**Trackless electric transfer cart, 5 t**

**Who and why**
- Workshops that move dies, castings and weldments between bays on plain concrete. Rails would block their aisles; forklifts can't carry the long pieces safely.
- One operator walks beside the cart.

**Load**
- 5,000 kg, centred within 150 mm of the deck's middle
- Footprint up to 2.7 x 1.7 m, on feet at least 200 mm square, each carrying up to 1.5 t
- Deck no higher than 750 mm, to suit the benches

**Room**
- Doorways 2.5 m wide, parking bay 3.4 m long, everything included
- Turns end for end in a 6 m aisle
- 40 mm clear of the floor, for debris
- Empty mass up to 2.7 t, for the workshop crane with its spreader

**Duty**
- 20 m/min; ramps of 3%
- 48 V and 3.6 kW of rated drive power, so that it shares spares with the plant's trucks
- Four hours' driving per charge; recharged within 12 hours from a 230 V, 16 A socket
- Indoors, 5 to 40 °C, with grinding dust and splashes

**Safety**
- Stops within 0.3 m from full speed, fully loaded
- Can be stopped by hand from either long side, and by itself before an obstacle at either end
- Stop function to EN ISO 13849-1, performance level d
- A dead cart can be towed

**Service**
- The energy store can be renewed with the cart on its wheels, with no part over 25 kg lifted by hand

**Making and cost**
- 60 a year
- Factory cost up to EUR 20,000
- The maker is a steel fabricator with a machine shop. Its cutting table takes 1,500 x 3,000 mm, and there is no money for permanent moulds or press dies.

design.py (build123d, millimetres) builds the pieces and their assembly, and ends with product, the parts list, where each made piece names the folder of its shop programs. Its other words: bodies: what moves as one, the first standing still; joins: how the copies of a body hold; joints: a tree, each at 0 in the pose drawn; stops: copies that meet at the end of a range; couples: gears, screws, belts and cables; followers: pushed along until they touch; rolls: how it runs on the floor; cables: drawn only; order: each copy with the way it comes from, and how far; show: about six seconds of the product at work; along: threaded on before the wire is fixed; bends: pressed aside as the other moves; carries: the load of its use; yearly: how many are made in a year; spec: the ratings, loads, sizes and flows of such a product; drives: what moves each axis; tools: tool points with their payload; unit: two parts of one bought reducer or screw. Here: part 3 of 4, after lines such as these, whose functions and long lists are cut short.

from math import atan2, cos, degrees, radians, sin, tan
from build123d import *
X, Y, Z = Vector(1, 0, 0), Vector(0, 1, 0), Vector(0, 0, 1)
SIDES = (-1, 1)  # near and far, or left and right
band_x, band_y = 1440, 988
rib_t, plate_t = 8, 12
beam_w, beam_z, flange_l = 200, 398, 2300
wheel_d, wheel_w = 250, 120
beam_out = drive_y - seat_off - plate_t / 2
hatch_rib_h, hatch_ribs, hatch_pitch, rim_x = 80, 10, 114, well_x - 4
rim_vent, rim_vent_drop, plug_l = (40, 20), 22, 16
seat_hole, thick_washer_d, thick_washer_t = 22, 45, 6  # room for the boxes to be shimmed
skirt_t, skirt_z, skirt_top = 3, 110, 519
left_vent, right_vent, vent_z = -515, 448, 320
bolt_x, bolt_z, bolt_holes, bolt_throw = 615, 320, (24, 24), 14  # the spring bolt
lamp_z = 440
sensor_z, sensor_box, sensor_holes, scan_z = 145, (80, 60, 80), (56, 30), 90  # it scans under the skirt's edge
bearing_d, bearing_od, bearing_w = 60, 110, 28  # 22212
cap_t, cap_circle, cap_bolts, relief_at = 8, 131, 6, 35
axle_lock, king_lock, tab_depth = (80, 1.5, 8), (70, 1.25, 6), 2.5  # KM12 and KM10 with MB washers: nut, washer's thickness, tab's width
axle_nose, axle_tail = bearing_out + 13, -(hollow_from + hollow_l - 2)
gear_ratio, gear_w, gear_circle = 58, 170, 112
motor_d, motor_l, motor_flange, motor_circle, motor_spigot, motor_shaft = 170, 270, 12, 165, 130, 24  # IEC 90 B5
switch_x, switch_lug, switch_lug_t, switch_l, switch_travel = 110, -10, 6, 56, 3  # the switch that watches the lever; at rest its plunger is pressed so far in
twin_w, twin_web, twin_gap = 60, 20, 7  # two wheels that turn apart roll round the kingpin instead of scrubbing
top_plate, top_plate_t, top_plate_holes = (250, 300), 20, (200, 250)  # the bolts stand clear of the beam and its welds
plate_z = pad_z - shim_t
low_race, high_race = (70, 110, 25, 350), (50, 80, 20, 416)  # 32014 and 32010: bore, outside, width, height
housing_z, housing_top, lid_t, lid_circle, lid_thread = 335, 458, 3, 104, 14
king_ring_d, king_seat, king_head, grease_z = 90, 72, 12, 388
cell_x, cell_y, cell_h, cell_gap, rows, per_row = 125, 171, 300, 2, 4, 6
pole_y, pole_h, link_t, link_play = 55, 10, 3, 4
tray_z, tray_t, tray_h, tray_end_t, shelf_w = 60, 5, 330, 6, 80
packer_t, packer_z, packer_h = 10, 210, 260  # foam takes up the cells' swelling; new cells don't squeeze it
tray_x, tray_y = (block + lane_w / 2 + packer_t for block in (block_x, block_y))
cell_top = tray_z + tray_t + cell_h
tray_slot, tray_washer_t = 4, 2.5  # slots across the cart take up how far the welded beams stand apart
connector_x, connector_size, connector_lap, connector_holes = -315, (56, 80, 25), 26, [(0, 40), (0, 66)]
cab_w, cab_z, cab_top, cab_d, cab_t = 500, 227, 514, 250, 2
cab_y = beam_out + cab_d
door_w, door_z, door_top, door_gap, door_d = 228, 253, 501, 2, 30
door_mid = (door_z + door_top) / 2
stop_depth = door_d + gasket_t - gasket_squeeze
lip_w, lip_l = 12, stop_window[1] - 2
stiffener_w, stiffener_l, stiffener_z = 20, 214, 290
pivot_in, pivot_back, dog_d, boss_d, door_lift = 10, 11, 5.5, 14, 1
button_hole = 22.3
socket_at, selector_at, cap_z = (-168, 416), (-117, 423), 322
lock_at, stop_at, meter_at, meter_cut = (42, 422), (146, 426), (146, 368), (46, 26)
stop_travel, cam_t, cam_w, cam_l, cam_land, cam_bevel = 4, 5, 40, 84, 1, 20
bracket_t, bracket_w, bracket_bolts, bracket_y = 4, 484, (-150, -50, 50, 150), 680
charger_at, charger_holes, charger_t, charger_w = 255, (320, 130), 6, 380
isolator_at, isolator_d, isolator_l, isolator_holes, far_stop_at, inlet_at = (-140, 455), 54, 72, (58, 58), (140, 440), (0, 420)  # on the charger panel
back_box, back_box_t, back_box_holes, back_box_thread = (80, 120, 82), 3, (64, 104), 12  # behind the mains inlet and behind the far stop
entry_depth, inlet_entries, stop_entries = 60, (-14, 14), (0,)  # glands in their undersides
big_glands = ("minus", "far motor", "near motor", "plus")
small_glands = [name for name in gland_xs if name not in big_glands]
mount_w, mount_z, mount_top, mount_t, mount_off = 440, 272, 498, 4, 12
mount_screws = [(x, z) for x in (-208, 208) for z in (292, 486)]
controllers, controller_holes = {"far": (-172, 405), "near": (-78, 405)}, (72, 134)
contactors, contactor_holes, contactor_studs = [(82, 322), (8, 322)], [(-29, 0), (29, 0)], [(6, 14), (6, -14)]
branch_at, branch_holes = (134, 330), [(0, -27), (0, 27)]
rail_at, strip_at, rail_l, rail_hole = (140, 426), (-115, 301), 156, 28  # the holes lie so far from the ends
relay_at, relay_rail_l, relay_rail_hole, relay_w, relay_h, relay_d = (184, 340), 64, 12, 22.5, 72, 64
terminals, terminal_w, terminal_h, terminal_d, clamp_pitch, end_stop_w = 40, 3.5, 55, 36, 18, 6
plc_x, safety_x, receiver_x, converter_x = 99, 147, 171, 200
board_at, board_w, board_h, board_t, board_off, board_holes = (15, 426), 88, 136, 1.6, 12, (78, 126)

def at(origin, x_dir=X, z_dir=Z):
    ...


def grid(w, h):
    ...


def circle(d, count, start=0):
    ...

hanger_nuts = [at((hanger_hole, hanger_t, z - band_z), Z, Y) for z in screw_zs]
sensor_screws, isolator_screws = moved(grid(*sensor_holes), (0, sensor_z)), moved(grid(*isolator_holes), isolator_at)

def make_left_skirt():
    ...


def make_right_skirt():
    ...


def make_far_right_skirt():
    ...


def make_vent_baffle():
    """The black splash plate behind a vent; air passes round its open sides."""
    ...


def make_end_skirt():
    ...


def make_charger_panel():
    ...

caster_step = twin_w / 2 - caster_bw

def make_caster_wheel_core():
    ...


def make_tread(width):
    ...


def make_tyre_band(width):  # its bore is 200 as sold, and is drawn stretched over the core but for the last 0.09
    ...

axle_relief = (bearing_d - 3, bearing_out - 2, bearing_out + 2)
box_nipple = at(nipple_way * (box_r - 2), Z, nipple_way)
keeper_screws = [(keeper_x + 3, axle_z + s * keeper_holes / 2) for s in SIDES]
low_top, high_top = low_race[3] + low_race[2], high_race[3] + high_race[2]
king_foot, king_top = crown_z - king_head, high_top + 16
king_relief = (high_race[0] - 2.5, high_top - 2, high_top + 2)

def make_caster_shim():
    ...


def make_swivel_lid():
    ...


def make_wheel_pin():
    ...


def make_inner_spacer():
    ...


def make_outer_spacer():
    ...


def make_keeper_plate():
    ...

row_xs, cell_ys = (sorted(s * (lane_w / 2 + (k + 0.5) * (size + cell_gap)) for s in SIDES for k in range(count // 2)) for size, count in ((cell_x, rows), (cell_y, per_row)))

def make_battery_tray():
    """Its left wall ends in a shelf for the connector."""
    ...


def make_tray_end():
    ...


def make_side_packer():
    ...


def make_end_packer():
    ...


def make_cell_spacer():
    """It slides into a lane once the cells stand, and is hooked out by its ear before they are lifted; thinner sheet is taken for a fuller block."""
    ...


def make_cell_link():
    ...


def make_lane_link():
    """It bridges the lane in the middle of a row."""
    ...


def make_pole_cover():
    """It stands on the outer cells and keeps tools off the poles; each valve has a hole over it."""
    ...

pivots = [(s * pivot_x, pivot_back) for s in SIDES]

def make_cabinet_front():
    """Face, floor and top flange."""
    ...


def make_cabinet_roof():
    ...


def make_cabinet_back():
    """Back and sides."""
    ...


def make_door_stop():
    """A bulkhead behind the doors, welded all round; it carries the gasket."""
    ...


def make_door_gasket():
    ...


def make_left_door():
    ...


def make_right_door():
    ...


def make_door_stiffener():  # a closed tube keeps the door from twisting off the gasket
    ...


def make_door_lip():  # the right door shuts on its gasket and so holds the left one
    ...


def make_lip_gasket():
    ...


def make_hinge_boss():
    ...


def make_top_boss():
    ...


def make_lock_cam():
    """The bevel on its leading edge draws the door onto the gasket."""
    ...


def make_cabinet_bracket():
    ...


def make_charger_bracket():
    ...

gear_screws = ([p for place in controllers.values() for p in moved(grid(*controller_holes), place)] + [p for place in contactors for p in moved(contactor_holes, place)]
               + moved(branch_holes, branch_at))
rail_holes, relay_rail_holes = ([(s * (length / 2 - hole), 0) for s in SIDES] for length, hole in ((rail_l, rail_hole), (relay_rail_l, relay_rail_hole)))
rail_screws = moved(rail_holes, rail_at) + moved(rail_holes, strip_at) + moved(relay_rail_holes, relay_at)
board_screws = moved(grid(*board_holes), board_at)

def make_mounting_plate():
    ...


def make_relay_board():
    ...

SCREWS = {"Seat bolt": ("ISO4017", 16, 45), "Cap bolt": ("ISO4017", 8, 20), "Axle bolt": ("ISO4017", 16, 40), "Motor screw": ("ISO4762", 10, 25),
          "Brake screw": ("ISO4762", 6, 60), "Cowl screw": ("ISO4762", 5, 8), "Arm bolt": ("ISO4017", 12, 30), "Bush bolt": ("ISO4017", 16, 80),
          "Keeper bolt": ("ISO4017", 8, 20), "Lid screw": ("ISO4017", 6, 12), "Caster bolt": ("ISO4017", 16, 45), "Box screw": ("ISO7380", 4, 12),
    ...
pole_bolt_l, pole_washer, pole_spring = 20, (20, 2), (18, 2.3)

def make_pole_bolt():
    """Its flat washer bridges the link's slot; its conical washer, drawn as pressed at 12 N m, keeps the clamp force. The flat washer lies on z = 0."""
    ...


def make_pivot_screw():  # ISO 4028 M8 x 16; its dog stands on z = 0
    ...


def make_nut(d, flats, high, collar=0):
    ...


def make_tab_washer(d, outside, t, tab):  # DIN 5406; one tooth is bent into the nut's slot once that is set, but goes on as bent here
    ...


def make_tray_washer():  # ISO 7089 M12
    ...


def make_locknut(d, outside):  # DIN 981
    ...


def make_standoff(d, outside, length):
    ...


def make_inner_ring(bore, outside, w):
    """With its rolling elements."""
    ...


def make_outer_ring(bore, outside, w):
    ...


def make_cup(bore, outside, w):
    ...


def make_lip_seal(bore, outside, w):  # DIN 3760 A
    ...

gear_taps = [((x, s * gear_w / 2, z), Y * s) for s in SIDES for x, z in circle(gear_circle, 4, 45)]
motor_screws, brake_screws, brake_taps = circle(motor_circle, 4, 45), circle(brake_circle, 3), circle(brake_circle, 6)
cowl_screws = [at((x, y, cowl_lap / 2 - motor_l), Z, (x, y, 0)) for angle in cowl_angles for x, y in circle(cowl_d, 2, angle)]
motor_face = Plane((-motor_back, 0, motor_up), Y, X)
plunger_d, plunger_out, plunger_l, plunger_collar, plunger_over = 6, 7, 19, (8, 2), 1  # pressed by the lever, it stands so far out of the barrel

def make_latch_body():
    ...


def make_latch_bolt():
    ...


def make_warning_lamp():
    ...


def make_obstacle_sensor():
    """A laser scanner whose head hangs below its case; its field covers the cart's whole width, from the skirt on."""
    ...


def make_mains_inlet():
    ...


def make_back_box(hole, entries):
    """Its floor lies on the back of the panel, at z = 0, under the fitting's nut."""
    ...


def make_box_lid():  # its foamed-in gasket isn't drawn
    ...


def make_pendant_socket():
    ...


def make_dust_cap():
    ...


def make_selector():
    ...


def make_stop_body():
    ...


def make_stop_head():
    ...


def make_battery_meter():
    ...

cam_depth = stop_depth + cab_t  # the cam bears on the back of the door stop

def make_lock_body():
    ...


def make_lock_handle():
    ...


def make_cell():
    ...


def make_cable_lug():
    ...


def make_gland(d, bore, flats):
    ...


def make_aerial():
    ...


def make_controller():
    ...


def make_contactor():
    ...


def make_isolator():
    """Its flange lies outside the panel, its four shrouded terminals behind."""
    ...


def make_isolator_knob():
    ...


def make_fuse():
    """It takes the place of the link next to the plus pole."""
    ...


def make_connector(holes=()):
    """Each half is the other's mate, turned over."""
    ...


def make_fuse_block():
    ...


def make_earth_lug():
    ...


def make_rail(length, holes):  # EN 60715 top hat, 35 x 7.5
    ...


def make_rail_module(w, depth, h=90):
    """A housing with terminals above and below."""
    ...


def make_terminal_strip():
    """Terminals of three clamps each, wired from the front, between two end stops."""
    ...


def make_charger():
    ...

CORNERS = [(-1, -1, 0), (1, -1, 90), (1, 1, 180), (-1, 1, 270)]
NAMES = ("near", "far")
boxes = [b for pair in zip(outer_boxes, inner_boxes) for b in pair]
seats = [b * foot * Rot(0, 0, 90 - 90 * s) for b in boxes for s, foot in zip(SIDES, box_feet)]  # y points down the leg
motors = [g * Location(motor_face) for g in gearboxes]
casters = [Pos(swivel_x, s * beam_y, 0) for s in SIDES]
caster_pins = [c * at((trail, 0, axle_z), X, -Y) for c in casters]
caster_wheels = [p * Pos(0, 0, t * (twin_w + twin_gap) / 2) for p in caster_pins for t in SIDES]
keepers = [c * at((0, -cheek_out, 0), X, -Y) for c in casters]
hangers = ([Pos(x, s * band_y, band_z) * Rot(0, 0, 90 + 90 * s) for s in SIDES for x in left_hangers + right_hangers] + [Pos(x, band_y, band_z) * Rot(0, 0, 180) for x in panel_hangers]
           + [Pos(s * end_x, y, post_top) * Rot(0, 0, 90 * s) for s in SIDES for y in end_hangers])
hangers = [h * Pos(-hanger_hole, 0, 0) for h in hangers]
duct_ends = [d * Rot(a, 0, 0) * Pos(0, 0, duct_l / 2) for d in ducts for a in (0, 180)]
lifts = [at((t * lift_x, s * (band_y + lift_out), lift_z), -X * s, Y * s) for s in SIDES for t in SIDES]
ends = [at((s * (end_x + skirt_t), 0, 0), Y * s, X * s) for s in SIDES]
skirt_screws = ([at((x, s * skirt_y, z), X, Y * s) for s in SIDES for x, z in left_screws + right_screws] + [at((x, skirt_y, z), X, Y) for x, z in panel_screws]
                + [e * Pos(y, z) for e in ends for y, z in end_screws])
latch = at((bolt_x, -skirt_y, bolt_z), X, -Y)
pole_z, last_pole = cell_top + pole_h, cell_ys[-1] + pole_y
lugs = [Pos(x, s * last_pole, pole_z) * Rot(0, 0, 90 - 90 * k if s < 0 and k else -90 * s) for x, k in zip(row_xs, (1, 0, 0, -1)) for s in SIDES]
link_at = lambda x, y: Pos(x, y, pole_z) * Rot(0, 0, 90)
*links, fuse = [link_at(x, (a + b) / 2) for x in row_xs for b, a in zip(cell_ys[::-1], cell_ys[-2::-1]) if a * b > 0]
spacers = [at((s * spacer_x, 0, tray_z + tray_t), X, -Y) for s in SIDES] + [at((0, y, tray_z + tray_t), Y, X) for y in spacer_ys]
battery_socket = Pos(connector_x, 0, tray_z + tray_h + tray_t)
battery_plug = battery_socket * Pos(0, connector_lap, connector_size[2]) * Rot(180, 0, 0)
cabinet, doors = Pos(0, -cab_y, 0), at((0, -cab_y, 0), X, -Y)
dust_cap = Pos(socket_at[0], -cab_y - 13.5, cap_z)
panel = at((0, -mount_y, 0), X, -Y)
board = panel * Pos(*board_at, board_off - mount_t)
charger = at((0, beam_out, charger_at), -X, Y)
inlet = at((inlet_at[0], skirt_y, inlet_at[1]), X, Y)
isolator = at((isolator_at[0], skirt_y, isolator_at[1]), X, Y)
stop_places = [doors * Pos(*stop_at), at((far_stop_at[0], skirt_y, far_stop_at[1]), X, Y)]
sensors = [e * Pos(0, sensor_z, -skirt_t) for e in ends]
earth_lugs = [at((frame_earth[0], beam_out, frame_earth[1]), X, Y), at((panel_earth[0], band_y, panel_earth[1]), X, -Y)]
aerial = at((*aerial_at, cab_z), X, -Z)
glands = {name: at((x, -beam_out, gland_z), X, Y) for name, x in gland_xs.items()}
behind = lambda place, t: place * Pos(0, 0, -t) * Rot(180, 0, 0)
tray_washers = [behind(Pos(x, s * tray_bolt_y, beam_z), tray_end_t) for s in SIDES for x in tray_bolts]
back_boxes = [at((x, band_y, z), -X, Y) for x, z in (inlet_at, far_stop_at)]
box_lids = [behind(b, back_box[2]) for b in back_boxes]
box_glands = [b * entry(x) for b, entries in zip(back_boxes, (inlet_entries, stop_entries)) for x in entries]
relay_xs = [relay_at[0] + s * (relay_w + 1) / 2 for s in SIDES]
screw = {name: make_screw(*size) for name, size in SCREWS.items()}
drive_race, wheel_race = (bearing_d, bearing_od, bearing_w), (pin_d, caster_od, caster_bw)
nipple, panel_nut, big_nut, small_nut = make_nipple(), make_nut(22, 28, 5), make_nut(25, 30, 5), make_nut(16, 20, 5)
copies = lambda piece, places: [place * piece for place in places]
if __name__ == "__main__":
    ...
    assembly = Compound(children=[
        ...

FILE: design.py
        *copies(make_cup(*high_race[:3]), [c * at((0, 0, high_top), X, -Z) for c in casters]),  # Upper cup
        *copies(make_lip_seal(king_ring_d, low_race[1], 12), [c * at((0, 0, low_race[3] - 1), X, -Z) for c in casters]),  # Swivel seal
        *copies(make_tab_washer(high_race[0], *king_lock), [c * Pos(0, 0, high_top) for c in casters]),  # Kingpin tab washer
        *copies(make_locknut(high_race[0], king_lock[0]), [c * Pos(0, 0, high_top + king_lock[1]) for c in casters]),  # Kingpin locknut
        *copies(make_swivel_lid(), [c * Pos(0, 0, housing_top) for c in casters]),  # Swivel lid
        *copies(screw["Lid screw"], [c * Pos(*p, housing_top + lid_t) for c in casters for p in circle(lid_circle, 4, 45)]),  # Lid screw
        *copies(make_caster_shim(), [c * Pos(0, 0, plate_z) for c in casters]),  # Caster shim
        *copies(screw["Caster bolt"], [c * behind(Pos(*p, plate_z), top_plate_t) for c in casters for p in grid(*top_plate_holes)]),  # Caster bolt
        *copies(make_caster_wheel_core(), caster_wheels),  # Caster wheel core
        *copies(make_tyre_band(twin_w), caster_wheels),  # Caster band
        *copies(make_tread(twin_w), caster_wheels),  # Caster tread
        *copies(make_inner_ring(*wheel_race), [w * Pos(0, 0, z) for w in caster_wheels for z in (caster_step, -twin_w / 2)]),  # Caster bearing inner
        *copies(make_outer_ring(*wheel_race), [w * Pos(0, 0, z) for w in caster_wheels for z in (caster_step, -twin_w / 2)]),  # Caster bearing outer
        *copies(make_inner_spacer(), [w * Pos(0, 0, -caster_step) for w in caster_wheels]),  # Inner spacer
        *copies(make_outer_spacer(), [p * Pos(0, 0, k * (twin_w + twin_gap) - twin_gap / 2) for p in caster_pins for k in (-1, 0, 1)]),  # Outer spacer
        *copies(make_wheel_pin(), caster_pins),  # Wheel pin
        *copies(make_keeper_plate(), keepers),  # Keeper plate
        *copies(screw["Keeper bolt"], [k * Pos(*p, rib_t) for k in keepers for p in keeper_screws]),  # Keeper bolt
        Pos(0, 0, tray_z) * make_battery_tray(),  # Battery tray-1
        *copies(make_tray_end(), [Rot(0, 0, 90 - 90 * s) for s in SIDES]),  # Tray end
        *copies(make_side_packer(), [at((s * tray_x, 0, packer_z), Y, -X * s) for s in SIDES]),  # Side packer
        *copies(make_end_packer(), [at((0, s * tray_y, packer_z), X, -Y * s) for s in SIDES]),  # End packer
        *copies(make_cell(), [Pos(x, y, tray_z + tray_t) * Rot(0, 0, 180 * (k % 2)) for k, x in enumerate(row_xs) for y in cell_ys]),  # Cell
        *copies(make_cell_spacer(), spacers),  # Cell spacer
        *copies(make_cell_link(), links),  # Cell link
        *copies(make_lane_link(), [link_at(x, 0) for x in row_xs]),  # Lane link
        fuse * make_fuse(),  # Main fuse-1
        *copies(make_cable_lug(), lugs),  # Cable lug
        *copies(make_pole_bolt(), [Pos(x, y + s * pole_y, pole_z + link_t) for x in row_xs for y in cell_ys for s in SIDES]),  # Pole bolt
        Pos(0, 0, cell_top) * make_pole_cover(),  # Pole cover-1
        battery_socket * make_connector(connector_holes),  # Battery socket-1
        battery_plug * make_connector(),  # Battery plug-1
        *copies(screw["Connector screw"], [battery_socket * Pos(*p, connector_size[2]) for p in connector_holes]),  # Connector screw
        *copies(make_tray_washer(), tray_washers),  # Tray washer
        *copies(screw["Tray bolt"], [p * Pos(0, 0, tray_washer_t) for p in tray_washers]),  # Tray bolt
        cabinet * make_cabinet_front(),  # Cabinet front-1
        cabinet * make_cabinet_back(),  # Cabinet back-1
        cabinet * Pos(0, 0, cab_top - cab_t) * make_cabinet_roof(),  # Cabinet roof-1
        Rot(0, 0, 180) * make_cabinet_bracket(),  # Cabinet bracket-1
        doors * Pos(0, 0, -stop_depth) * make_door_stop(),  # Door stop-1
        doors * Pos(0, door_mid, -stop_depth) * make_door_gasket(),  # Door gasket-1
        cabinet * make_left_door(),  # Left door-1
        cabinet * make_right_door(),  # Right door-1
        *copies(make_door_stiffener(), [cabinet * at((s * (door_gap + door_w) / 2, cab_t + stiffener_w / 2, stiffener_z), Y, X) for s in SIDES]),  # Door stiffener
        cabinet * Pos(0, 0, door_mid) * make_door_lip(),  # Door lip-1
        doors * Pos((lip_w - door_gap / 2) / 2, door_mid, -stop_depth) * make_lip_gasket(),  # Lip gasket-1
        *copies(make_hinge_boss(), [cabinet * Pos(*p, cab_z + cab_t) for p in pivots]),  # Hinge boss
        *copies(make_top_boss(), [cabinet * Pos(*p, door_top + door_lift) for p in pivots]),  # Top boss
        *copies(make_pivot_screw(), [cabinet * Pos(*p, z) * Rot(a, 0, 0) for z, a in ((door_z, 0), (door_top + door_lift, 180)) for p in pivots]),  # Pivot screw
        doors * Pos(*socket_at) * make_pendant_socket(),  # Pendant socket-1
        dust_cap * make_dust_cap(),  # Dust cap-1
        doors * Pos(*selector_at) * make_selector(),  # Selector switch-1
        *copies(make_stop_body(), stop_places),  # Stop switch
        *copies(make_stop_head(), stop_places),  # Stop button
        doors * Pos(*meter_at) * make_battery_meter(),  # Battery meter-1
        doors * Pos(*lock_at) * make_lock_body(),  # Lock body-1
        doors * Pos(*lock_at) * make_lock_handle(),  # Lock handle-1
        doors * Pos(*lock_at, -cam_depth - cam_t) * make_lock_cam(),  # Lock cam-1
        behind(doors * Pos(*lock_at), cam_depth + cam_t) * screw["Cam screw"],  # Cam screw-1
        *copies(panel_nut, [behind(doors * Pos(*p), cab_t) for p in (socket_at, selector_at, lock_at, stop_at)] + [behind(e * Pos(0, lamp_z), skirt_t) for e in ends] + [behind(back_boxes[1], back_box_t)]),  # Panel nut
        *copies(make_gland(25, 17, 29), [glands[name] for name in big_glands]),  # Large gland
        *copies(make_gland(16, 10, 19), [glands[name] for name in small_glands] + box_glands),  # Small gland
        *copies(big_nut, [behind(glands[name], cab_t) for name in big_glands] + [behind(back_boxes[0], back_box_t)]),  # Large gland nut
        *copies(small_nut, [behind(glands[name], cab_t) for name in small_glands] + [behind(aerial, cab_t)] + [behind(g, back_box_t) for g in box_glands]),  # Small gland nut
        aerial * make_aerial(),  # Aerial-1
        *copies(make_standoff(6, 8.7, mount_off), [at((x, -beam_out, z), X, -Y) for x, z in mount_screws]),  # Plate standoff
        panel * make_mounting_plate(),  # Mounting plate-1
        *copies(screw["Plate screw"], [panel * Pos(*p) for p in mount_screws]),  # Plate screw
        *copies(make_controller(), [panel * Pos(*controllers[name]) for name in NAMES]),  # Motor controller
        *copies(make_contactor(), [panel * Pos(*p) for p in contactors]),  # Contactor
        panel * Pos(*branch_at) * make_fuse_block(),  # Fuse block-1
        *copies(screw["Gear screw"], [panel * Pos(*p, 5) for p in gear_screws]),  # Gear screw
        *copies(make_rail(rail_l, rail_holes), [panel * Pos(*p) for p in (rail_at, strip_at)]),  # Rail
        panel * Pos(*relay_at) * make_rail(relay_rail_l, relay_rail_holes),  # Relay rail-1
        *copies(screw["Rail screw"], [panel * Pos(*p, 1) for p in rail_screws]),  # Rail screw
        panel * Pos(plc_x, rail_at[1]) * make_rail_module(72, 60),  # PLC-1
        panel * Pos(safety_x, rail_at[1]) * make_rail_module(22.5, 60),  # Safety relay-1
        panel * Pos(receiver_x, rail_at[1]) * make_rail_module(22.5, 60),  # Radio receiver-1
        panel * Pos(converter_x, rail_at[1]) * make_rail_module(32, 100),  # Converter-1
        panel * Pos(*strip_at) * make_terminal_strip(),  # Terminal strip-1
        *copies(make_rail_module(relay_w, relay_d, relay_h), [panel * Pos(x, relay_at[1]) for x in relay_xs]),  # Direction relay
        *copies(make_standoff(3, 4.2, board_off), [panel * Pos(*p, -mount_t) for p in board_screws]),  # Board standoff
        board * make_relay_board(),  # Relay board-1
        *copies(screw["Board screw"], [board * Pos(*p, board_t) for p in grid(*board_holes)]),  # Board screw
        Location() * make_charger_bracket(),  # Charger bracket-1
        charger * make_charger(),  # Charger-1
        *copies(screw["Charger screw"], [charger * Pos(*p, 3) for p in grid(*charger_holes)]),  # Charger screw
        *copies(screw["Bracket bolt"], [behind(Pos(x, s * bracket_y, beam_z), t) for s, t in zip(SIDES, (bracket_t, charger_t)) for x in bracket_bolts]),  # Bracket bolt
        *copies(make_left_skirt(), [at((0, s * (band_y + skirt_t / 2), 0), X, -Y) for s in SIDES]),  # Left skirt
        at((0, -band_y - skirt_t / 2, 0), X, -Y) * make_right_skirt(),  # Right skirt-1
        at((0, band_y + skirt_t / 2, 0), X, -Y) * make_far_right_skirt(),  # Far right skirt-1
        *copies(make_vent_baffle(), [at((x, s * band_y, vent_z - 10), X * s, -Y * s) for s in SIDES for x in (left_vent, right_vent)]),  # Vent baffle
        at((0, band_y + skirt_t / 2, 0), X, -Y) * make_charger_panel(),  # Charger panel-1
        *copies(make_end_skirt(), [e * Pos(0, 0, -skirt_t / 2) for e in ends]),  # End skirt
        *copies(screw["Skirt screw"], skirt_screws),  # Skirt screw
        inlet * make_mains_inlet(),  # Mains inlet-1
        back_boxes[0] * make_back_box(25.5, inlet_entries),  # Inlet box-1
        back_boxes[1] * make_back_box(button_hole, stop_entries),  # Stop box-1
        *copies(make_box_lid(), box_lids),  # Box lid
        *copies(screw["Box screw"], [b * Pos(*p, t) for places, t in ((back_boxes, skirt_t), (box_lids, back_box_t)) for b in places for p in grid(*back_box_holes)]),  # Box screw
        isolator * make_isolator(),  # Isolator-1
        isolator * make_isolator_knob(),  # Isolator knob-1
        *copies(screw["Isolator screw"], [isolator * Pos(*p, 5) for p in grid(*isolator_holes)]),  # Isolator screw
        *copies(make_nut(4, 7, 3.2, 1.8), [behind(isolator * Pos(*p), skirt_t) for p in grid(*isolator_holes)]),  # Isolator nut
        *copies(make_earth_lug(), earth_lugs),  # Earth lug
        earth_lugs[0] * Pos(0, 0, 1) * screw["Bond screw"],  # Bond screw-1
        behind(earth_lugs[1], skirt_t) * screw["Earth screw"],  # Earth screw-1
        earth_lugs[1] * Pos(0, 0, 1) * make_nut(6, 10, 5.2, 1.8),  # Earth nut-1
        *copies(make_warning_lamp(), [e * Pos(0, lamp_z) for e in ends]),  # Warning lamp
        *copies(make_obstacle_sensor(), sensors),  # Obstacle sensor
        *copies(screw["Sensor screw"], [e * Pos(*p) for e in ends for p in sensor_screws]),  # Sensor screw
        latch * make_latch_body(),  # Spring bolt body-1
        latch * make_latch_bolt(),  # Spring bolt-1
        *copies(screw["Latch screw"], [latch * Pos(*p, 3) for p in grid(*bolt_holes)]),  # Latch screw
        *copies(make_nut(4, 7, 3.2, 1.8), [behind(latch * Pos(*p), skirt_t) for p in grid(*bolt_holes)]),  # Latch nut
    ])


# ---- Pieces and their materials

YELLOW, GREY, WHITE, BLACK = "#f9b410 paint", "#50535c paint", "#d6d7d3 paint", "#1c1d22 paint"
S235, S355, C45, DC01, IRON = "mild steel S235", "structural steel S355", "steel C45", "steel DC01", "ductile iron"


def made(material, finish, *names, **more):
    return {name: {"folder": name.lower().replace(" ", "_"), "material": material, "finish": finish, **more} for name in names}

def bought(name, grams, finish="black plastic", material="PA6", threads=(), **more):
    return {"bought": name, "grams": grams, "finish": finish, "material": material, "threads": list(threads), **more}


def thread(male, d, pitch, start, end):
    place = lambda p: (0, 0, p) if isinstance(p, (int, float)) else tuple(p)
    return {"male": male, "d": d, "pitch": pitch, "from": place(start), "to": place(end)}


def bearing(inner, outer, name, grams):
    return {inner: bought(name, 0.6 * grams, "steel", "bearing steel 100Cr6"), outer: bought(name, 0.4 * grams, "steel", "bearing steel 100Cr6")}


def steel(name, grams, threads=(), finish="zinc steel"):
    return bought(name, grams, finish, S235, threads)


panel_thread = lambda d=22: [thread(True, d, 1.5, 0, -16)]
GEARBOX = f"helical-bevel gearbox {gear_ratio}:1, 900 N m, hollow shaft 50, IEC 90 B5"
MOTOR = "DC traction motor 48 V 1800 W 1500 rpm 45 A, IP44, IEC 90 B5"
BRAKE = "spring-applied disc brake 24 V 30 W 16 N m, with a latching hand release and a lug for its switch"
RELEASE = "plunger limit switch M12 x 1, 2 NO 24 V 1 A, IP67, with lead"
BOX = "junction box 80 x 120 x 85, IP66, {}"
box_inserts = [thread(False, 4, 0.7, (*p, z), (*p, z + way * back_box_thread)) for z, way in ((0, -1), (-back_box[2], 1)) for p in grid(*back_box_holes)]
TYRE = "press-on tyre 250 x {} x 200, polyurethane of 93 Shore A cast on a steel band"
CONNECTOR, ISOLATOR = "battery connector, 2 poles, 48 V 175 A", "battery isolator switch, 2 poles, 48 V 250 A, IP66, takes a padlock"
STOP, LOCK = "emergency stop switch 22 mm, 60 mm head, latching, 2 NC 24 V 10 A", "quarter-turn swing handle lock"
RING, LATCH = "weld-on lifting point with D-ring and friction spring, 1.5 t", "spring bolt latch 70 mm"
DRIVE_GREY = "#2e3138 paint"

pieces = {
    **made(S235, YELLOW, "Deck plate", "Side ledge", "End ledge", "Side channel", "End channel", "Cross beam", "Diaphragm", "Deck rib", "Outrigger", "Sill", "Corner guard", "Cable duct", "Towing jaw"),
    **made(S355, YELLOW, "Hatch", "Hatch rib", "Hatch rim", "Beam web", "Beam flange", "Torque lug", "Ring pad"),
    **made(S355, GREY, "Wheel box end", "Wheel web", "Seat leg", "Seat rib", "Caster pad"),
    **made(S235, GREY, "Corner post", "Skirt hanger", "Left skirt", "Right skirt", "Far right skirt", "End skirt", "Charger panel"),
    **made("alloy steel 42CrMo4", "steel", "Axle", threads=[thread(True, bearing_d, 2, axle_nose, axle_relief[2])]),
    **made("alloy steel 42CrMo4", "steel", "Kingpin", threads=[thread(True, high_race[0], 1.5, king_top, king_relief[2])]),
    **made(C45, "steel", "Seal sleeve", "Kingpin ring", "Wheel pin", "Inner spacer", "Outer spacer"),
    **made(C45, BLACK, "Blind cap", "Seal cap", "End washer"),
    **made(IRON, BLACK, "Bearing box", "Swivel housing", "Drive wheel core", "Caster wheel core"),
    **made(S355, "#33363f paint", "Torque arm", "Fork cheek", "Fork nose", "Fork crown", "Keeper plate"),
    **made(S235, BLACK, "Swivel lid", "Battery tray", "Tray end", "Charger bracket", "Vent baffle"),
    **made("copper", "tin", "Cell link", "Lane link"),
    **made("foam", "black rubber", "Side packer", "End packer", "Door gasket", "Lip gasket"),  # soft closed-cell EPDM
    **made("PP", "#8d9094 plastic", "Pole cover", "Cell spacer"),
    **made(DC01, WHITE, "Cabinet front", "Cabinet back", "Cabinet roof", "Cabinet bracket", "Door stop", "Left door", "Right door", "Door lip"),
    **made(S235, WHITE, "Hinge boss", "Top boss", "Door stiffener"),
    **made("stainless steel 304", "stainless steel", "Lock cam", "Seat shim", "Caster shim"),
    **made(S235, "zinc steel", "Mounting plate"),
    **made("FR4", "green", "Relay board"),
    **{name: {"bought": f"{standard} M{d}x{length}"} for name, (standard, d, length) in SCREWS.items()},
    "Skirt screw": {"bought": "ISO7380 M8x16", "finish": "zinc steel"},
    "Latch screw": {"bought": "ISO7380 M4x12", "finish": "zinc steel"},
    "Bush nut": {"bought": "ISO7040 M16"},
    "Tray washer": {"bought": "ISO7089 M12"},
    "Latch nut": {"bought": "ISO10511 M4"},
    "Isolator nut": {"bought": "ISO10511 M4"},
    "Earth nut": {"bought": "ISO7040 M6"},
    "Pivot screw": steel("dog point set screw ISO 4028 M8 x 16, with a locking patch", 4, [thread(True, 8, 1.25, 0, -11.8)]),
    "Hatch plug": steel(f"set screw ISO 4026 M16 x {plug_l}, with a polyamide locking patch all round, DIN 267-28, which seals it too", 22, [thread(True, 16, 2, 0, -plug_l)], YELLOW),
    "Hatch seal": bought("self-adhesive seal 8 x 8, soft closed-cell EPDM sponge, joined into a frame", 30, "black rubber", "foam"),
    "Pole bolt": bought(f"hexagon bolt M8 x {pole_bolt_l} with a captive conical spring washer DIN 6908 and flat washer 20 x 2", 19, "stainless steel", "stainless steel 304",
                        [thread(True, 8, 1.25, 0, pole_washer[1] + pole_spring[1] - pole_bolt_l)]),
    "Plate standoff": {"bought": f"STANDOFF M6x{mount_off}"},
    "Board standoff": {"bought": f"STANDOFF M3x{board_off}"},
    **bearing("Axle bearing inner", "Axle bearing outer", "spherical roller bearing 22212 E, 60 x 110 x 28", 1150),
    **bearing("Thrust cone", "Thrust cup", "tapered roller bearing 32014 X, 70 x 110 x 25", 840),
    **bearing("Upper cone", "Upper cup", "tapered roller bearing 32010 X, 50 x 80 x 20", 370),
    **bearing("Caster bearing inner", "Caster bearing outer", "sealed ball bearing 6208-2RS C3, 40 x 80 x 18", 370),
    "Drive tread": bought(TYRE.format(wheel_w), 2080, "#c8561e plastic", "TPU"),
    "Drive band": steel(TYRE.format(wheel_w), 3030, finish=BLACK),
    "Caster tread": bought(TYRE.format(twin_w), 1030, "#6b6d6e plastic", "TPU"),
    "Caster band": steel(TYRE.format(twin_w), 1510, finish=BLACK),
    "Box seal": bought("shaft lip seal DIN 3760 A 75 x 100 x 10", 45, "black rubber", "rubber NBR"),
    # The lips of these two point outward, so that spent grease is pushed out past them.
    "Cap seal": bought("shaft lip seal DIN 3760 A 75 x 100 x 10", 45, "black rubber", "rubber NBR"),
    "Swivel seal": bought("shaft lip seal DIN 3760 A 90 x 110 x 12", 55, "black rubber", "rubber NBR"),
    "Axle locknut": steel("bearing locknut KM12, M60 x 2", 170, [thread(False, bearing_d, 2, 0, 11)], "steel"),
    "Kingpin locknut": steel("bearing locknut KM10, M50 x 1.5", 140, [thread(False, high_race[0], 1.5, 0, 11)], "steel"),
    "Axle tab washer": steel("tab washer MB12", 25, finish="steel"),
    "Kingpin tab washer": steel("tab washer MB10", 16, finish="steel"),
    "Weld nut": steel("hexagon weld nut DIN 929 M8", 6, [thread(False, 8, 1.25, -0.9, 6.5)], GREY),
    **{name: steel(f"thick washer DIN 6340 17 x {thick_washer_d} x {thick_washer_t}", 60, finish="blackened steel") for name in ("Seat washer", "Bush washer")},
    "Wheel key": bought("parallel key DIN 6885 A 18 x 11 x 100", 150, "steel", C45),
    "Gearbox key": bought("parallel key DIN 6885 A 14 x 9 x 140", 135, "steel", C45),
    "Box nipple": steel("grease nipple DIN 71412 A M10 x 1", 7, [thread(True, 10, 1, 0, -5.5)], "blackened steel"),
    "Kingpin nipple": steel("grease nipple DIN 71412 C M10 x 1, 90 deg", 13, [thread(True, 10, 1, 0, -5.5)]),
    "Relief valve": steel("grease relief fitting M10 x 1", 7, [thread(True, 10, 1, 0, -5.5)]),
    "Torque bush": steel("rubber-metal bush 16 x 40 x 40", 150, finish="black rubber"),
    "Gearbox case": bought(GEARBOX, 30000, DRIVE_GREY, "cast iron", [thread(False, 12, 1.75, p, Vector(p) - way * 22) for p, way in gear_taps]
                           + [thread(False, 10, 1.5, motor_face.from_local_coords((*p, 0)), motor_face.from_local_coords((*p, 16))) for p in motor_screws]),
    "Gearbox output": bought(GEARBOX, 6500, "steel", "case-hardening steel 16MnCr5"),
    "Gearbox input": bought(GEARBOX, 1100, "steel", "case-hardening steel 16MnCr5"),
    "Motor stator": bought(MOTOR, 22000, DRIVE_GREY, S235, [thread(False, 6, 1, (*p, -motor_l), (*p, 14 - motor_l)) for p in brake_taps]
                           + [thread(False, 5, 0.8, p.position, (p * Pos(0, 0, -10)).position) for p in cowl_screws]),
    "Motor rotor": bought(MOTOR, 9000, "steel", C45),
    "Brake magnet": steel(BRAKE, 3300, [thread(False, 12, 1, (switch_x, 0, switch_lug), (switch_x, 0, switch_lug - switch_lug_t))]),
    "Brake lever": steel(BRAKE, 380),
    "Brake disc": steel(BRAKE, 300, finish="steel"),
    "Release switch": bought(RELEASE, 35, "stainless steel", "stainless steel 303", [thread(True, 12, 1, plunger_out, switch_l - 8)]),
    "Release plunger": bought(RELEASE, 4, "stainless steel", "stainless steel 420"),
    "Switch nut": bought("thin nut M12 x 1", 4, "stainless steel", "stainless steel 303", [thread(False, 12, 1, 0, 4)]),
    "Motor fan": bought("motor fan 148, D bore with a steel clamping ring", 70),
    "Fan cowl": steel("motor fan cowl 185", 900, finish=DRIVE_GREY),
    "Ring saddle": bought(RING, 200, YELLOW, S355),
    "Lifting ring": bought(RING, 220, "#c8371e paint", "alloy steel 42CrMo4"),
    "Spring bolt body": steel(LATCH, 70),
    "Spring bolt": steel(LATCH, 45),
    "Cell": bought("sealed lead-acid traction cell 2 V 250 Ah, with a folding handle", 17000, "#2b2d30 plastic", "ABS", [thread(False, 8, 1.25, (0, s * pole_y, cell_h + pole_h), (0, s * pole_y, cell_h + pole_h - 16)) for s in SIDES]),
    "Cable lug": bought("crimp cable lug 25 mm2, M8", 14, "tin", "copper"),
    "Battery socket": bought(CONNECTOR, 130, "#1f55b0 plastic", "PC"),
    "Battery plug": bought(CONNECTOR, 130, "#1f55b0 plastic", "PC"),
    "Pendant socket": bought("panel socket, 12 poles, 24 V 5 A, for the pendant and its stop", 35, threads=panel_thread()),
    "Dust cap": bought("push-on dust cap with cord", 8, "black rubber", "TPE"),
    "Selector switch": bought("selector switch 22 mm, pendant / off / radio, push to reset, 48 V 10 A", 50, threads=panel_thread()),
    "Stop switch": bought(STOP, 55, threads=panel_thread()),
    "Stop button": bought(STOP, 25, "#d21f1f plastic"),
    "Battery meter": bought("battery meter 48 V 0.5 W, snap-in", 35),
    "Lock body": bought(LOCK, 130, "chrome", "zinc", panel_thread()),
    "Lock handle": bought(LOCK, 90, "chrome", "zinc", [thread(False, 6, 1, 0.2 - cam_depth - cam_t, 11.2 - cam_depth - cam_t)]),
    "Panel nut": bought("panel nut M22 x 1.5", 3, threads=[thread(False, 22, 1.5, 0, 5)]),
    "Large gland": bought("cable gland M25 x 1.5, grips 9 to 17", 22, threads=[thread(True, 25, 1.5, 0, -8)]),
    "Small gland": bought("cable gland M16 x 1.5, grips 4.5 to 10, or two cables in a twin insert", 9, threads=[thread(True, 16, 1.5, 0, -8)]),
    "Large gland nut": bought("gland nut M25 x 1.5", 3, threads=[thread(False, 25, 1.5, 0, 5)]),
    "Small gland nut": bought("gland nut M16 x 1.5", 2, threads=[thread(False, 16, 1.5, 0, 5)]),
    "Duct bush": bought("push-in rubber grommet for tube 60 x 40 x 3", 9, "black rubber", "rubber EPDM"),
    "Aerial": bought("stub aerial 433 MHz, through-panel", 30, threads=panel_thread(16)),
    "Motor controller": bought("DC motor controller 48 V 50 A, 100 A peak, four-quadrant, with enable input and precharge", 900, "#24262b paint", "aluminium A380"),
    "Contactor": bought("DC contactor 48 V 200 A, coil 24 V 10 W, with a mirror contact", 480),
    "Isolator": bought(ISOLATOR, 380),
    "Isolator knob": bought(ISOLATOR, 40, "#b3261e plastic"),
    "Main fuse": bought("bolted fuse link 80 V 125 A, M8", 45, "tin", "copper"),
    "Fuse block": bought("fuse block 80 V with a fuse of 40 A and one of 5 A", 45),
    "Earth lug": bought("crimp ring terminal 2.5 mm2, M6, serrated", 2, "tin", "copper"),
    "Rail": steel(f"top-hat rail EN 60715 35 x 7.5, {rail_l} long", 48),
    "Relay rail": steel(f"top-hat rail EN 60715 35 x 7.5, {relay_rail_l} long", 20),
    "Terminal strip": bought(f"strip of {terminals} push-in terminals 1.5 mm2 17 A, three clamps each, with bridges and end stops, rail clip", 200, "#9a9da2 plastic", "PA6 V0"),
    "Direction relay": bought("relay with force-guided contacts, coil 24 V 0.5 W with diode, 2 NO and 2 NC 6 A, rail clip", 70, "#3d4047 plastic", "PC-ABS V0"),
    "PLC": bought("PLC 24 V 5 W, 12 inputs, 8 outputs, 2 analogue outputs, rail clip", 240, "#9a9da2 plastic", "PC-ABS V0"),
    "Safety relay": bought("safety relay 24 V 3 W, two channels, monitored reset, 3 contacts of 6 A, rail clip", 190, "#e0b020 plastic", "PC-ABS V0"),
    "Radio receiver": bought("radio receiver 433 MHz 24 V 2 W, with two stop relays, rail clip", 90, "#9a9da2 plastic", "PC-ABS V0"),
    "Converter": bought("DC converter 48 V to 24 V 150 W, fused input, remote off, rail clip", 500, "aluminium", "aluminium 5052-H32"),
    "Charger": bought("battery charger 230 V to 48 V 30 A, fused, double insulated, sealed to IP66, with moulded-in leads and drive-inhibit contacts", 5500, "aluminium", "aluminium 6063-T6"),
    "Mains inlet": bought("panel inlet 230 V 16 A, 3 poles, IP67", 45, "#1f55b0 plastic", "PA6 V0", panel_thread(25)),
    "Inlet box": bought(BOX.format("base bored for M25 and two M16"), 190, "#c4c6c8 plastic", "PC V0", box_inserts),
    "Stop box": bought(BOX.format("base bored for M22 and one M16"), 190, "#c4c6c8 plastic", "PC V0", box_inserts),
    "Box lid": bought(BOX.format("lid with gasket"), 35, "#c4c6c8 plastic", "PC V0"),
    "Warning lamp": bought("red LED warning lamp with sounder 24 V 3 W", 70, "#d21f1f plastic", "PC", panel_thread()),
    "Obstacle sensor": bought("safety laser scanner 24 V 4 W, 270 deg, one fixed field to 3 m, two relay outputs, IP65", 700, "#e0b020 paint", "aluminium A380",
                              [thread(False, 6, 1, (*p, 0), (*p, -10)) for p in grid(*sensor_holes)]),
}


# ---- Joins, order of assembly and cables


def nth(name, k, count=1):
    """The copies of the k-th set, where each set has so many."""
    return [f"{name}-{k * count + i + 1}" for i in range(count)]


def one(name, k=0):
    return f"{name}-{k + 1}"


def each(k, *names):
    return [one(name, k) for name in names]


def pairs(these, those, kind="weld"):
    return [[a, b, kind] for a in these for b in those]


def put(names, way=None, travel=300, path=None):
    step = {"put": [names] if isinstance(names, str) else list(names)}
    return step | ({"path": [tuple(p) for p in path]} if path else {"from": tuple(way), "travel": travel} if way else {})


def group(name, *steps):
    return {"group": name, "steps": list(steps)}


def axis(place):
    return (place * Pos(0, 0, 1)).position - place.position


DECK, SKIRTS = ["Deck plate-1", "Deck plate-2"], ["Left skirt-1", "Right skirt-1", "Left skirt-2", "Far right skirt-1"]
all_of = lambda name, count: nth(name, 0, count)

# MAG welds; the cabinet is TIG welded. Round the hatch the seams of deck, beams and ledges are unbroken, so that the well is watertight.
# Screws in tapped holes go in with thread locker, but for those of poles and plastic boxes; caps, lids and back boxes are bedded on liquid gasket.
joins = [[*DECK, "weld"]] + pairs(DECK, all_of("Beam web", 4) + all_of("Side channel", 2))
joins += pairs(DECK[:1], [one("Outrigger", k) for k in (0, 1, 2, 4, 5, 6)]) + pairs(DECK[1:], ["Outrigger-4", "Outrigger-8"] + all_of("Wheel box end", 4))
joins += pairs(all_of("Side channel", 2) + all_of("Beam web", 4), all_of("End channel", 2)) + pairs(all_of("Cross beam", 6), ["Beam web-1", "Beam web-3"])
for k in range(2):
    beams = nth("Cross beam", k, 3)
    joins += pairs([DECK[k]], beams + nth("Deck rib", k, 6) + [one("End channel", k)]) + pairs([one("Cable duct", 2 * k)], beams[1:]) + [["Hatch-1", beams[0], "rests"]]
    joins += pairs(nth("Deck rib", 2 * k, 3), beams[:2]) + pairs(nth("Deck rib", 2 * k + 1, 3), beams[1:])
    joins += pairs([one("Side ledge", k)], beams[:1] + all_of("End ledge", 2)) + [[one("End ledge", k), one("Beam web", 2 * k), "weld"]]
joins += pairs(["Hatch-1"], all_of("Hatch rim", 2)) + pairs(["Hatch-1"] + all_of("Hatch rim", 2), all_of("Hatch rib", hatch_ribs))
joins += pairs(["Hatch seal-1"], all_of("Side ledge", 2) + all_of("End ledge", 2), "glue")
joins += pairs(["Cable duct-2"], nth("Deck rib", 2, 3)) + [[*each(k, "Ring pad", "Ring saddle"), "weld"] for k in range(4)]
joins += [j for k, (i, s, _) in enumerate(CORNERS) for j in pairs([one("Corner post", k)], [one("Corner guard", k), one("Sill", i > 0)])]  # the guards across their ends only
joins += pairs(nth("Skirt hanger", 3, 2), ["Side channel-2"]) + pairs(all_of("Sill", 2), all_of("Side channel", 2)) + pairs(DECK[:1], nth("Diaphragm", 0, 3) + nth("Diaphragm", 2, 3))
joins += pairs(DECK[1:], nth("Diaphragm", 1, 3) + nth("Diaphragm", 3, 3))
joins += [j for k in range(len(hangers)) for j in pairs([one("Skirt hanger", k)], nth("Weld nut", k, 2))]  # projection welds
for k in range(2):
    webs, box_ends, side = nth("Beam web", k, 2), nth("Wheel box end", k, 2), [one("Side channel", k)]
    joins += pairs(webs, nth("Diaphragm", k, 6) + [one("Beam flange", k)]) + pairs(nth("Outrigger", k, 4) + box_ends, webs[1:] + side)
    joins += pairs(nth("Wheel web", k, 2), box_ends) + pairs([one("Wheel web", 2 * k)], side + nth("Seat rib", k, 2)) + pairs([one("Wheel web", 2 * k + 1)], webs[1:])
    joins += [j for w in (2 * k, 2 * k + 1) for j in pairs([one("Wheel web", w)], nth("Seat leg", w, 2))]
    joins += pairs([one("Beam flange", k)], each(k, "Caster pad", "Torque lug")) + pairs(side, nth("Skirt hanger", k, 3) + nth("Ring pad", k, 2))
    joins += pairs([one("Sill", k)], [one("End channel", k)] + nth("Skirt hanger", 4 + k, 2))
    joins += pairs([one("Towing jaw", k)], [DECK[k], one("End channel", k)])
    joins += pairs(nth("Fork cheek", k, 2), each(k, "Fork crown", "Fork nose")) + [[*each(k, "Fork nose", "Fork crown"), "weld"]]
    joins += [[*each(k, a, b), "press"] for a, b in (("Axle", "Drive wheel core"), ("Kingpin", "Fork crown"), ("Kingpin", "Thrust cone"), ("Torque bush", "Torque arm"), ("Motor fan", "Motor rotor"), ("Gearbox input", "Motor rotor"),
                                                    ("Swivel seal", "Swivel housing"), ("Thrust cup", "Swivel housing"), ("Upper cup", "Swivel housing"), ("Cap seal", "Seal cap"))]
    joins += pairs([one("Axle", k)], nth("Axle bearing inner", k, 2), "press") + [[*each(k, "Drive band", "Drive wheel core"), "press"]]
joins += [[*each(b, "Box seal", "Bearing box"), "press"] for b in range(4)]
joins += [j for w in range(4) for j in pairs([one("Caster wheel core", w)], nth("Caster bearing outer", w, 2) + [one("Caster band", w)], "press")]
joins += pairs(["Battery tray-1"], all_of("Side packer", 2), "glue") + [[*each(k, "End packer", "Tray end"), "glue"] for k in range(2)]
joins += pairs(all_of("Cell", rows * per_row) + all_of("Cell spacer", len(spacers)), ["Battery tray-1"], "rests") + pairs(["Pole cover-1"], nth("Cell", 0, per_row) + nth("Cell", rows - 1, per_row), "rests")
joins += [["Door gasket-1", "Door stop-1", "glue"], ["Lip gasket-1", "Door lip-1", "glue"], ["Left door-1", "Door stiffener-1", "weld"], ["Right door-1", "Door stiffener-2", "weld"]]
joins += pairs(["Battery tray-1"], all_of("Tray end", 2)) + pairs(["Cabinet front-1"], ["Cabinet back-1", "Door stop-1"] + all_of("Hinge boss", 2) + all_of("Top boss", 2))
joins += pairs(["Cabinet roof-1"], each(0, "Cabinet front", "Cabinet back")) + [["Door stop-1", "Cabinet back-1", "weld"]]
joins += [["Cabinet back-1", "Cabinet bracket-1", "weld"], ["Left door-1", "Door lip-1", "weld"], ["Battery meter-1", "Right door-1", "snap"]]
joins += pairs(["Cabinet back-1"], all_of("Plate standoff", 4), "press") + pairs(["Mounting plate-1"], all_of("Board standoff", 4), "press")  # self-clinching
joins += [[name, one("Vent baffle", k), "weld"] for k, name in enumerate(SKIRTS)]  # spot welds
joins += [j for k in range(3) for j in pairs([one("Cable duct", k)], nth("Duct bush", k, 2), "press")]
joins += pairs(["Rail-1"], each(0, "PLC", "Safety relay", "Radio receiver", "Converter"), "clamp") + [["Rail-2", "Terminal strip-1", "clamp"]] + pairs(["Relay rail-1"], all_of("Direction relay", 2), "clamp")


def frame_steps():
    """The frame is welded upside down on its deck."""
    steps = [put(DECK[0]), put(DECK[1], X, 50), put(["Beam web-1", "Beam web-3"], -Z), put(all_of("Diaphragm", 12), -Z), put(["Beam web-2", "Beam web-4"], -Z), put(all_of("Beam flange", 2), -Z)]
    for k, s in enumerate(SIDES):
        steps.append(put(one("Cross beam", 3 * k), -Z))
        for bay in range(2):
            steps += [put(nth("Deck rib", 2 * k + bay, 3), path=[X * s * 60, -Z * 300]), put(one("Cross beam", 3 * k + bay + 1), -Z)]
    steps += [put(all_of("Side ledge", 2), -Z), put(all_of("End ledge", 2), -Z), put(all_of("Outrigger", 8), -Z)]
    for k, name in enumerate(NAMES):
        steps += [group(f"{name} wheel box", put(one("Wheel box end", 2 * k)), put(nth("Wheel web", k, 2), X, 30), put(one("Wheel box end", 2 * k + 1), X, 30)), put(f"@{name} wheel box", -Z, 600)]
    steps += [put([one("Seat leg", 2 * w + t) for w in range(4)], -Z) for t in range(2)]
    steps += [put(nth("Seat rib", k, 2), Y * s, 100) for k, s in enumerate(SIDES)]
    steps += [put(one("End channel", k), X * s, 150) for k, s in enumerate(SIDES)] + [put(one("Side channel", k), Y * s, 150) for k, s in enumerate(SIDES)]
    steps += [put(all_of(name, count), -Z, 600) for name, count in (("Caster pad", 2), ("Torque lug", 2), ("Cable duct", 3), ("Towing jaw", 2), ("Sill", 2), ("Corner post", 4), ("Corner guard", 4))]
    for k, hanger in enumerate(hangers):
        steps += [group(f"hanger {k + 1}", put(one("Skirt hanger", k)), put(nth("Weld nut", k, 2), axis(hanger * hanger_nuts[0]), 50)), put(f"@hanger {k + 1}", -Z, 600)]
    steps += [put(names, axis(lift), 120) for k, lift in enumerate(lifts) for names in (one("Ring pad", k), each(k, "Ring saddle", "Lifting ring"))]
    return steps + [put(one("Duct bush", k), path=[axis(end) * 20, -Z * 450]) for k, end in enumerate(duct_ends)]


def drive_steps(k):
    out, name = Y * SIDES[k], NAMES[k]
    steps = [group(f"{name} drive wheel", put(one("Drive wheel core", k)), put(each(k, "Drive tread", "Drive band"), out, 140))]
    for b, way in ((2 * k, out), (2 * k + 1, -out)):
        steps.append(group(f"box {b + 1}", put(one("Bearing box", b)), put(one("Box seal", b), way, 70), put(one("Box nipple", b), axis(boxes[b] * box_nipple), 30)))
    steps.append(group(f"{name} seal cap", put(one("Seal cap", k)), put(one("Cap seal", k), out, 30)))
    steps.append(group(f"{name} wheel set", put(one("Axle", k)), put(one("Wheel key", k), -X * SIDES[k], 30), put(f"@{name} drive wheel", out), put(one("Seal sleeve", 2 * k), out),
                       put(f"@box {2 * k + 1}", out), put(each(2 * k, "Axle bearing inner", "Axle bearing outer"), out), put(one("Axle tab washer", k), out, 50), put(one("Axle locknut", k), out, 50),
                       put(one("Blind cap", k), out, 50), put(nth("Cap bolt", 2 * k, cap_bolts) + [one("Relief valve", k)], out, 40),
                       put(f"@box {2 * k + 2}", -out), put(each(2 * k + 1, "Axle bearing inner", "Axle bearing outer"), -out), put(one("Seal sleeve", 2 * k + 1), -out),
                       put(f"@{name} seal cap", -out), put(nth("Cap bolt", 2 * k + 1, cap_bolts), -out, 240), put(one("Gearbox key", k), -X * SIDES[k], 150)))
    steps.append(put(f"@{name} wheel set", -Z))
    for b in (2 * k, 2 * k + 1):
        aside = out * 120 if b % 2 == 0 else -out * 240
        for i in (2 * b, 2 * b + 1):
            steps += [put(one("Seat shim", i), axis(seats[i] * Rot(-90, 0, 0)), 90), put(one("Seat washer", i), path=[aside]), put(one("Seat bolt", i), path=[axis(seats[i]) * 45.5, aside])]
    steps.append(group(f"{name} gearmotor", put(each(k, "Gearbox case", "Gearbox output", "Gearbox input")), put(each(k, "Motor stator", "Motor rotor"), -X, 80), put(nth("Motor screw", k, 4), -X, 400),
                       put(each(k, "Brake magnet", "Brake disc", "Brake lever"), -X, 100), put(nth("Brake screw", k, 3), -X, 120), put(one("Motor fan", k), -X, 40), put(one("Fan cowl", k), -X, 130),
                       *[put(one("Cowl screw", 4 * k + i), axis(motors[k] * p), 20) for i, p in enumerate(cowl_screws)],
                       put(each(k, "Release switch", "Release plunger"), X, 40), put(one("Switch nut", k), X, 50)))
    steps.append(group(f"{name} torque arm", put(one("Torque arm", k)), put(one("Torque bush", k), -out, 50)))
    inside = lambda names, far: put(names, path=[-out * far, -Z * 450])
    return steps + [inside(f"@{name} gearmotor", 220), inside(one("End washer", k), 30), inside(one("Axle bolt", k), 60), inside(f"@{name} torque arm", 60),
                    inside(nth("Arm bolt", k, 4), 60), inside(one("Bush bolt", k), 110), *[put(copy, path=[out * 40, X * 120, -Z * 400]) for copy in each(k, "Bush washer", "Bush nut")]]


def caster_steps(k):
    name = NAMES[k]
    twins = [group(f"caster wheel {w + 1}", put(one("Caster wheel core", w)), put(each(w, "Caster tread", "Caster band"), Y, 80), put(each(2 * w, "Caster bearing inner", "Caster bearing outer"), -Y, 40),
                   put(one("Inner spacer", w), Y, 60), put(each(2 * w + 1, "Caster bearing inner", "Caster bearing outer"), Y, 40)) for w in (2 * k, 2 * k + 1)]
    return [*twins,
            group(f"{name} swivel", put(one("Swivel housing", k)), put(each(k, "Thrust cone", "Thrust cup"), -Z, 60), put(one("Swivel seal", k), -Z, 30)),
            group(f"{name} caster", put(one("Fork crown", k)), put(nth("Fork cheek", k, 2), -Z, 50), put(one("Fork nose", k), -X, 100), put(one("Kingpin", k), -Z, 400), put(one("Kingpin nipple", k), -Z),
                  put(one("Kingpin ring", k), Z, 150), put(f"@{name} swivel", Z, 150), put(each(k, "Upper cone", "Upper cup"), Z, 60), put(one("Kingpin tab washer", k), Z, 40), put(one("Kingpin locknut", k), Z, 40),
                  put(one("Swivel lid", k), Z, 20), put(nth("Lid screw", k, 4), Z, 30), *[put(f"@{twin['group']}", -Z) for twin in twins], put(nth("Outer spacer", k, 3), -Z, 200),
                  put(one("Wheel pin", k), -Y, 260), put(one("Keeper plate", k), X, 100), put(nth("Keeper bolt", k, 2), -Y, 60), put(one("Caster shim", k), Z, 110)),
            put(f"@{name} caster", -Z, 500), put(nth("Caster bolt", k, 4), -Z, 400)]


def tray_steps():
    """The tray is bolted in empty, and stays."""
    return [group("tray", put("Battery tray-1"), *[put(one("Tray end", k), Y * s, 50) for k, s in enumerate(SIDES)], put(all_of("Side packer", 2) + all_of("End packer", 2), Z, 350),
                  put(each(0, "Battery socket", "Battery plug"), Z, 40), put(all_of("Connector screw", 2), Z, 60)),
            put("@tray", -Z, 450), put(all_of("Tray washer", 8), -Z, 400), put(all_of("Tray bolt", 8), -Z, 400)]


def battery_steps():
    """With the cart on its wheels and the plug pulled, the cells go through the hatch one by one, the outer ones first: each is lowered clear of foam and neighbours, and pushed home.
    The spacers go in after the cells, and come out before them."""
    def from_outside(places):
        """Each place's number, and how far toward the middle its cell is lowered."""
        return [(k, (14 if abs(p) > min(map(abs, places)) else 4) * (-1 if p > 0 else 1)) for k, p in sorted(enumerate(places), key=lambda item: -abs(item[1]))]

    cells = [put(one("Cell", i * per_row + j), path=[X * dx + Y * dy, Z * 600]) for i, dx in from_outside(row_xs) for j, dy in from_outside(cell_ys)]
    return [*cells, put(all_of("Cell spacer", len(spacers)), Z, 600), put(all_of("Cell link", len(links)) + all_of("Lane link", rows) + ["Main fuse-1"] + all_of("Cable lug", 2 * rows), Z),
            put(all_of("Pole bolt", 2 * len(cells)), Z), put("Pole cover-1", Z), put("Hatch seal-1", Z, 50),
            group("hatch", put("Hatch-1"), put(all_of("Hatch rib", hatch_ribs), -Z, 30), put(all_of("Hatch rim", 2), -Z, 100)), put("@hatch", Z, 100), put("Hatch plug-1", Z, 30)]


def cabinet_steps():
    forward = lambda names: put(names, path=[-Y * 40, Z * 100, -Y * 280])
    return [group("switchgear", put("Mounting plate-1"), put(all_of("Board standoff", 4), Y, 20), put(all_of("Rail", 2) + ["Relay rail-1"], -Y, 30), put(all_of("Rail screw", len(rail_screws)), -Y, 30),
                  *[put(name, X, 200) for name in each(0, "PLC", "Safety relay", "Radio receiver", "Converter") + all_of("Direction relay", 2)], put("Terminal strip-1", -X, 200),
                  put(all_of("Motor controller", 2) + all_of("Contactor", 2) + ["Fuse block-1"], -Y, 130),
                  put(all_of("Gear screw", len(gear_screws)), -Y, 130), put("Relay board-1", -Y, 130), put(all_of("Board screw", 4), -Y, 130)),
            group("left door", put("Left door-1"), put("Door stiffener-1", Y, 40), put("Door lip-1", Y, 40), put("Lip gasket-1", X, 20), put(each(0, "Pendant socket", "Selector switch"), -Y, 60), put(nth("Panel nut", 0, 2), Y, 60), put("Dust cap-1", -Y, 40)),
            group("right door", put("Right door-1"), put("Door stiffener-2", Y, 40), put(each(0, "Lock body", "Lock handle"), -Y, 60), put(each(0, "Stop switch", "Stop button"), -Y, 70), put("Battery meter-1", -Y, 90),
                  put(nth("Panel nut", 1, 2), Y, 60)),
            group("cabinet", put("Cabinet front-1"), put(all_of("Hinge boss", 2) + all_of("Top boss", 2), Y), put("Door stop-1", Y),
                  put("Cabinet back-1", Y), put("Cabinet roof-1", Z, 20), put("Cabinet bracket-1", Y, 30), put(all_of("Plate standoff", 4), Y, 120),
                  put(all_of("Large gland", 4) + all_of("Small gland", 6), Y, 120), put("Aerial-1", -Z, 40), forward(all_of("Large gland nut", 4) + all_of("Small gland nut", 6)),
                  put("Small gland nut-7", path=[Z * 100, -Y * 280]), put("@switchgear", path=[-Y * 60, -Z * 8, -Y * 220]), put(all_of("Plate screw", 4), -Y),
                  put("Door gasket-1", -Y, 60), put("@right door", -Y, 80),
                  *[put(name, path=[Y * 30, -Z * 30, -X * 170, -Y * 120]) for name in ("Lock cam-1", "Cam screw-1")],
                  put("@left door", path=[(-20, -6, 0), -Y * 100]) | {"turn": {"at": (-door_gap / 2, 4 - cab_y, door_z), "axis": Z, "angle": 22}},
                  put(nth("Pivot screw", 0, 2), -Z, 50), put(nth("Pivot screw", 1, 2), Z, 40)),
            put("@cabinet", -Z, 500),
            group("charger", put("Charger bracket-1"), put("Charger-1", Y, 30), put(all_of("Charger screw", 4), Y, 110), put("Earth lug-1", Y, 110), put("Bond screw-1", Y, 110)),
            put("@charger", -Z, 400), put(all_of("Bracket bolt", 8), -Z, 400)]


def skirt_steps():
    steps = []
    for k, name in enumerate(SKIRTS):  # each goes up behind the lifting ring
        out, fittings = Y * SIDES[k // 2], [put(each(0, "Spring bolt body", "Spring bolt"), -Y, 20), put(all_of("Latch screw", 4), -Y, 40), put(all_of("Latch nut", 4), Y, 20)] * (name == "Right skirt-1")
        steps += [group(f"skirt {k + 1}", put(name), put(one("Vent baffle", k), -out, 20), *fittings), put(f"@skirt {k + 1}", path=[out * 3.5, -Z * 45, out * 100])]
    steps += [group("charger panel", put("Charger panel-1"), put(each(0, "Inlet box", "Stop box"), -Y, 20), put(nth("Box screw", 0, 8), Y, 30),
                    put("Mains inlet-1", Y, 50), put("Large gland nut-5", -Y, 100), put(each(1, "Stop switch", "Stop button"), Y, 70), put("Panel nut-7", -Y, 100),
                    put(all_of("Small gland", 9)[6:], -Z, 20), put(all_of("Small gland nut", 10)[7:], path=[Z * 12, -Y * 50]), put(all_of("Box lid", 2), -Y, 20), put(nth("Box screw", 1, 8), -Y, 30),
                    put(each(0, "Isolator", "Isolator knob"), Y, 90), put(all_of("Isolator screw", 4), Y, 40), put(all_of("Isolator nut", 4), -Y, 90),
                    put("Earth screw-1", Y, 30), put("Earth lug-2", -Y, 50), put("Earth nut-1", -Y, 50)), put("@charger panel", Y, 110)]
    for k, s in enumerate(SIDES):
        steps += [group(f"end {k + 1}", put(one("End skirt", k)), put(one("Warning lamp", k), X * s, 50), put([one("Panel nut", 4 + k), one("Obstacle sensor", k)], -X * s, 50),
                        put(nth("Sensor screw", k, 4), X * s, 30)), put(f"@end {k + 1}", X * s, 120)]
    ways = (-Y, Y, -X, X)
    return steps + [put([one("Skirt screw", i) for i, p in enumerate(skirt_screws) if axis(p).dot(way) > 0.9], way, 50) for way in ways]


order = frame_steps() + drive_steps(0) + drive_steps(1) + caster_steps(0) + caster_steps(1) + tray_steps() + cabinet_steps() + skirt_steps() + battery_steps()
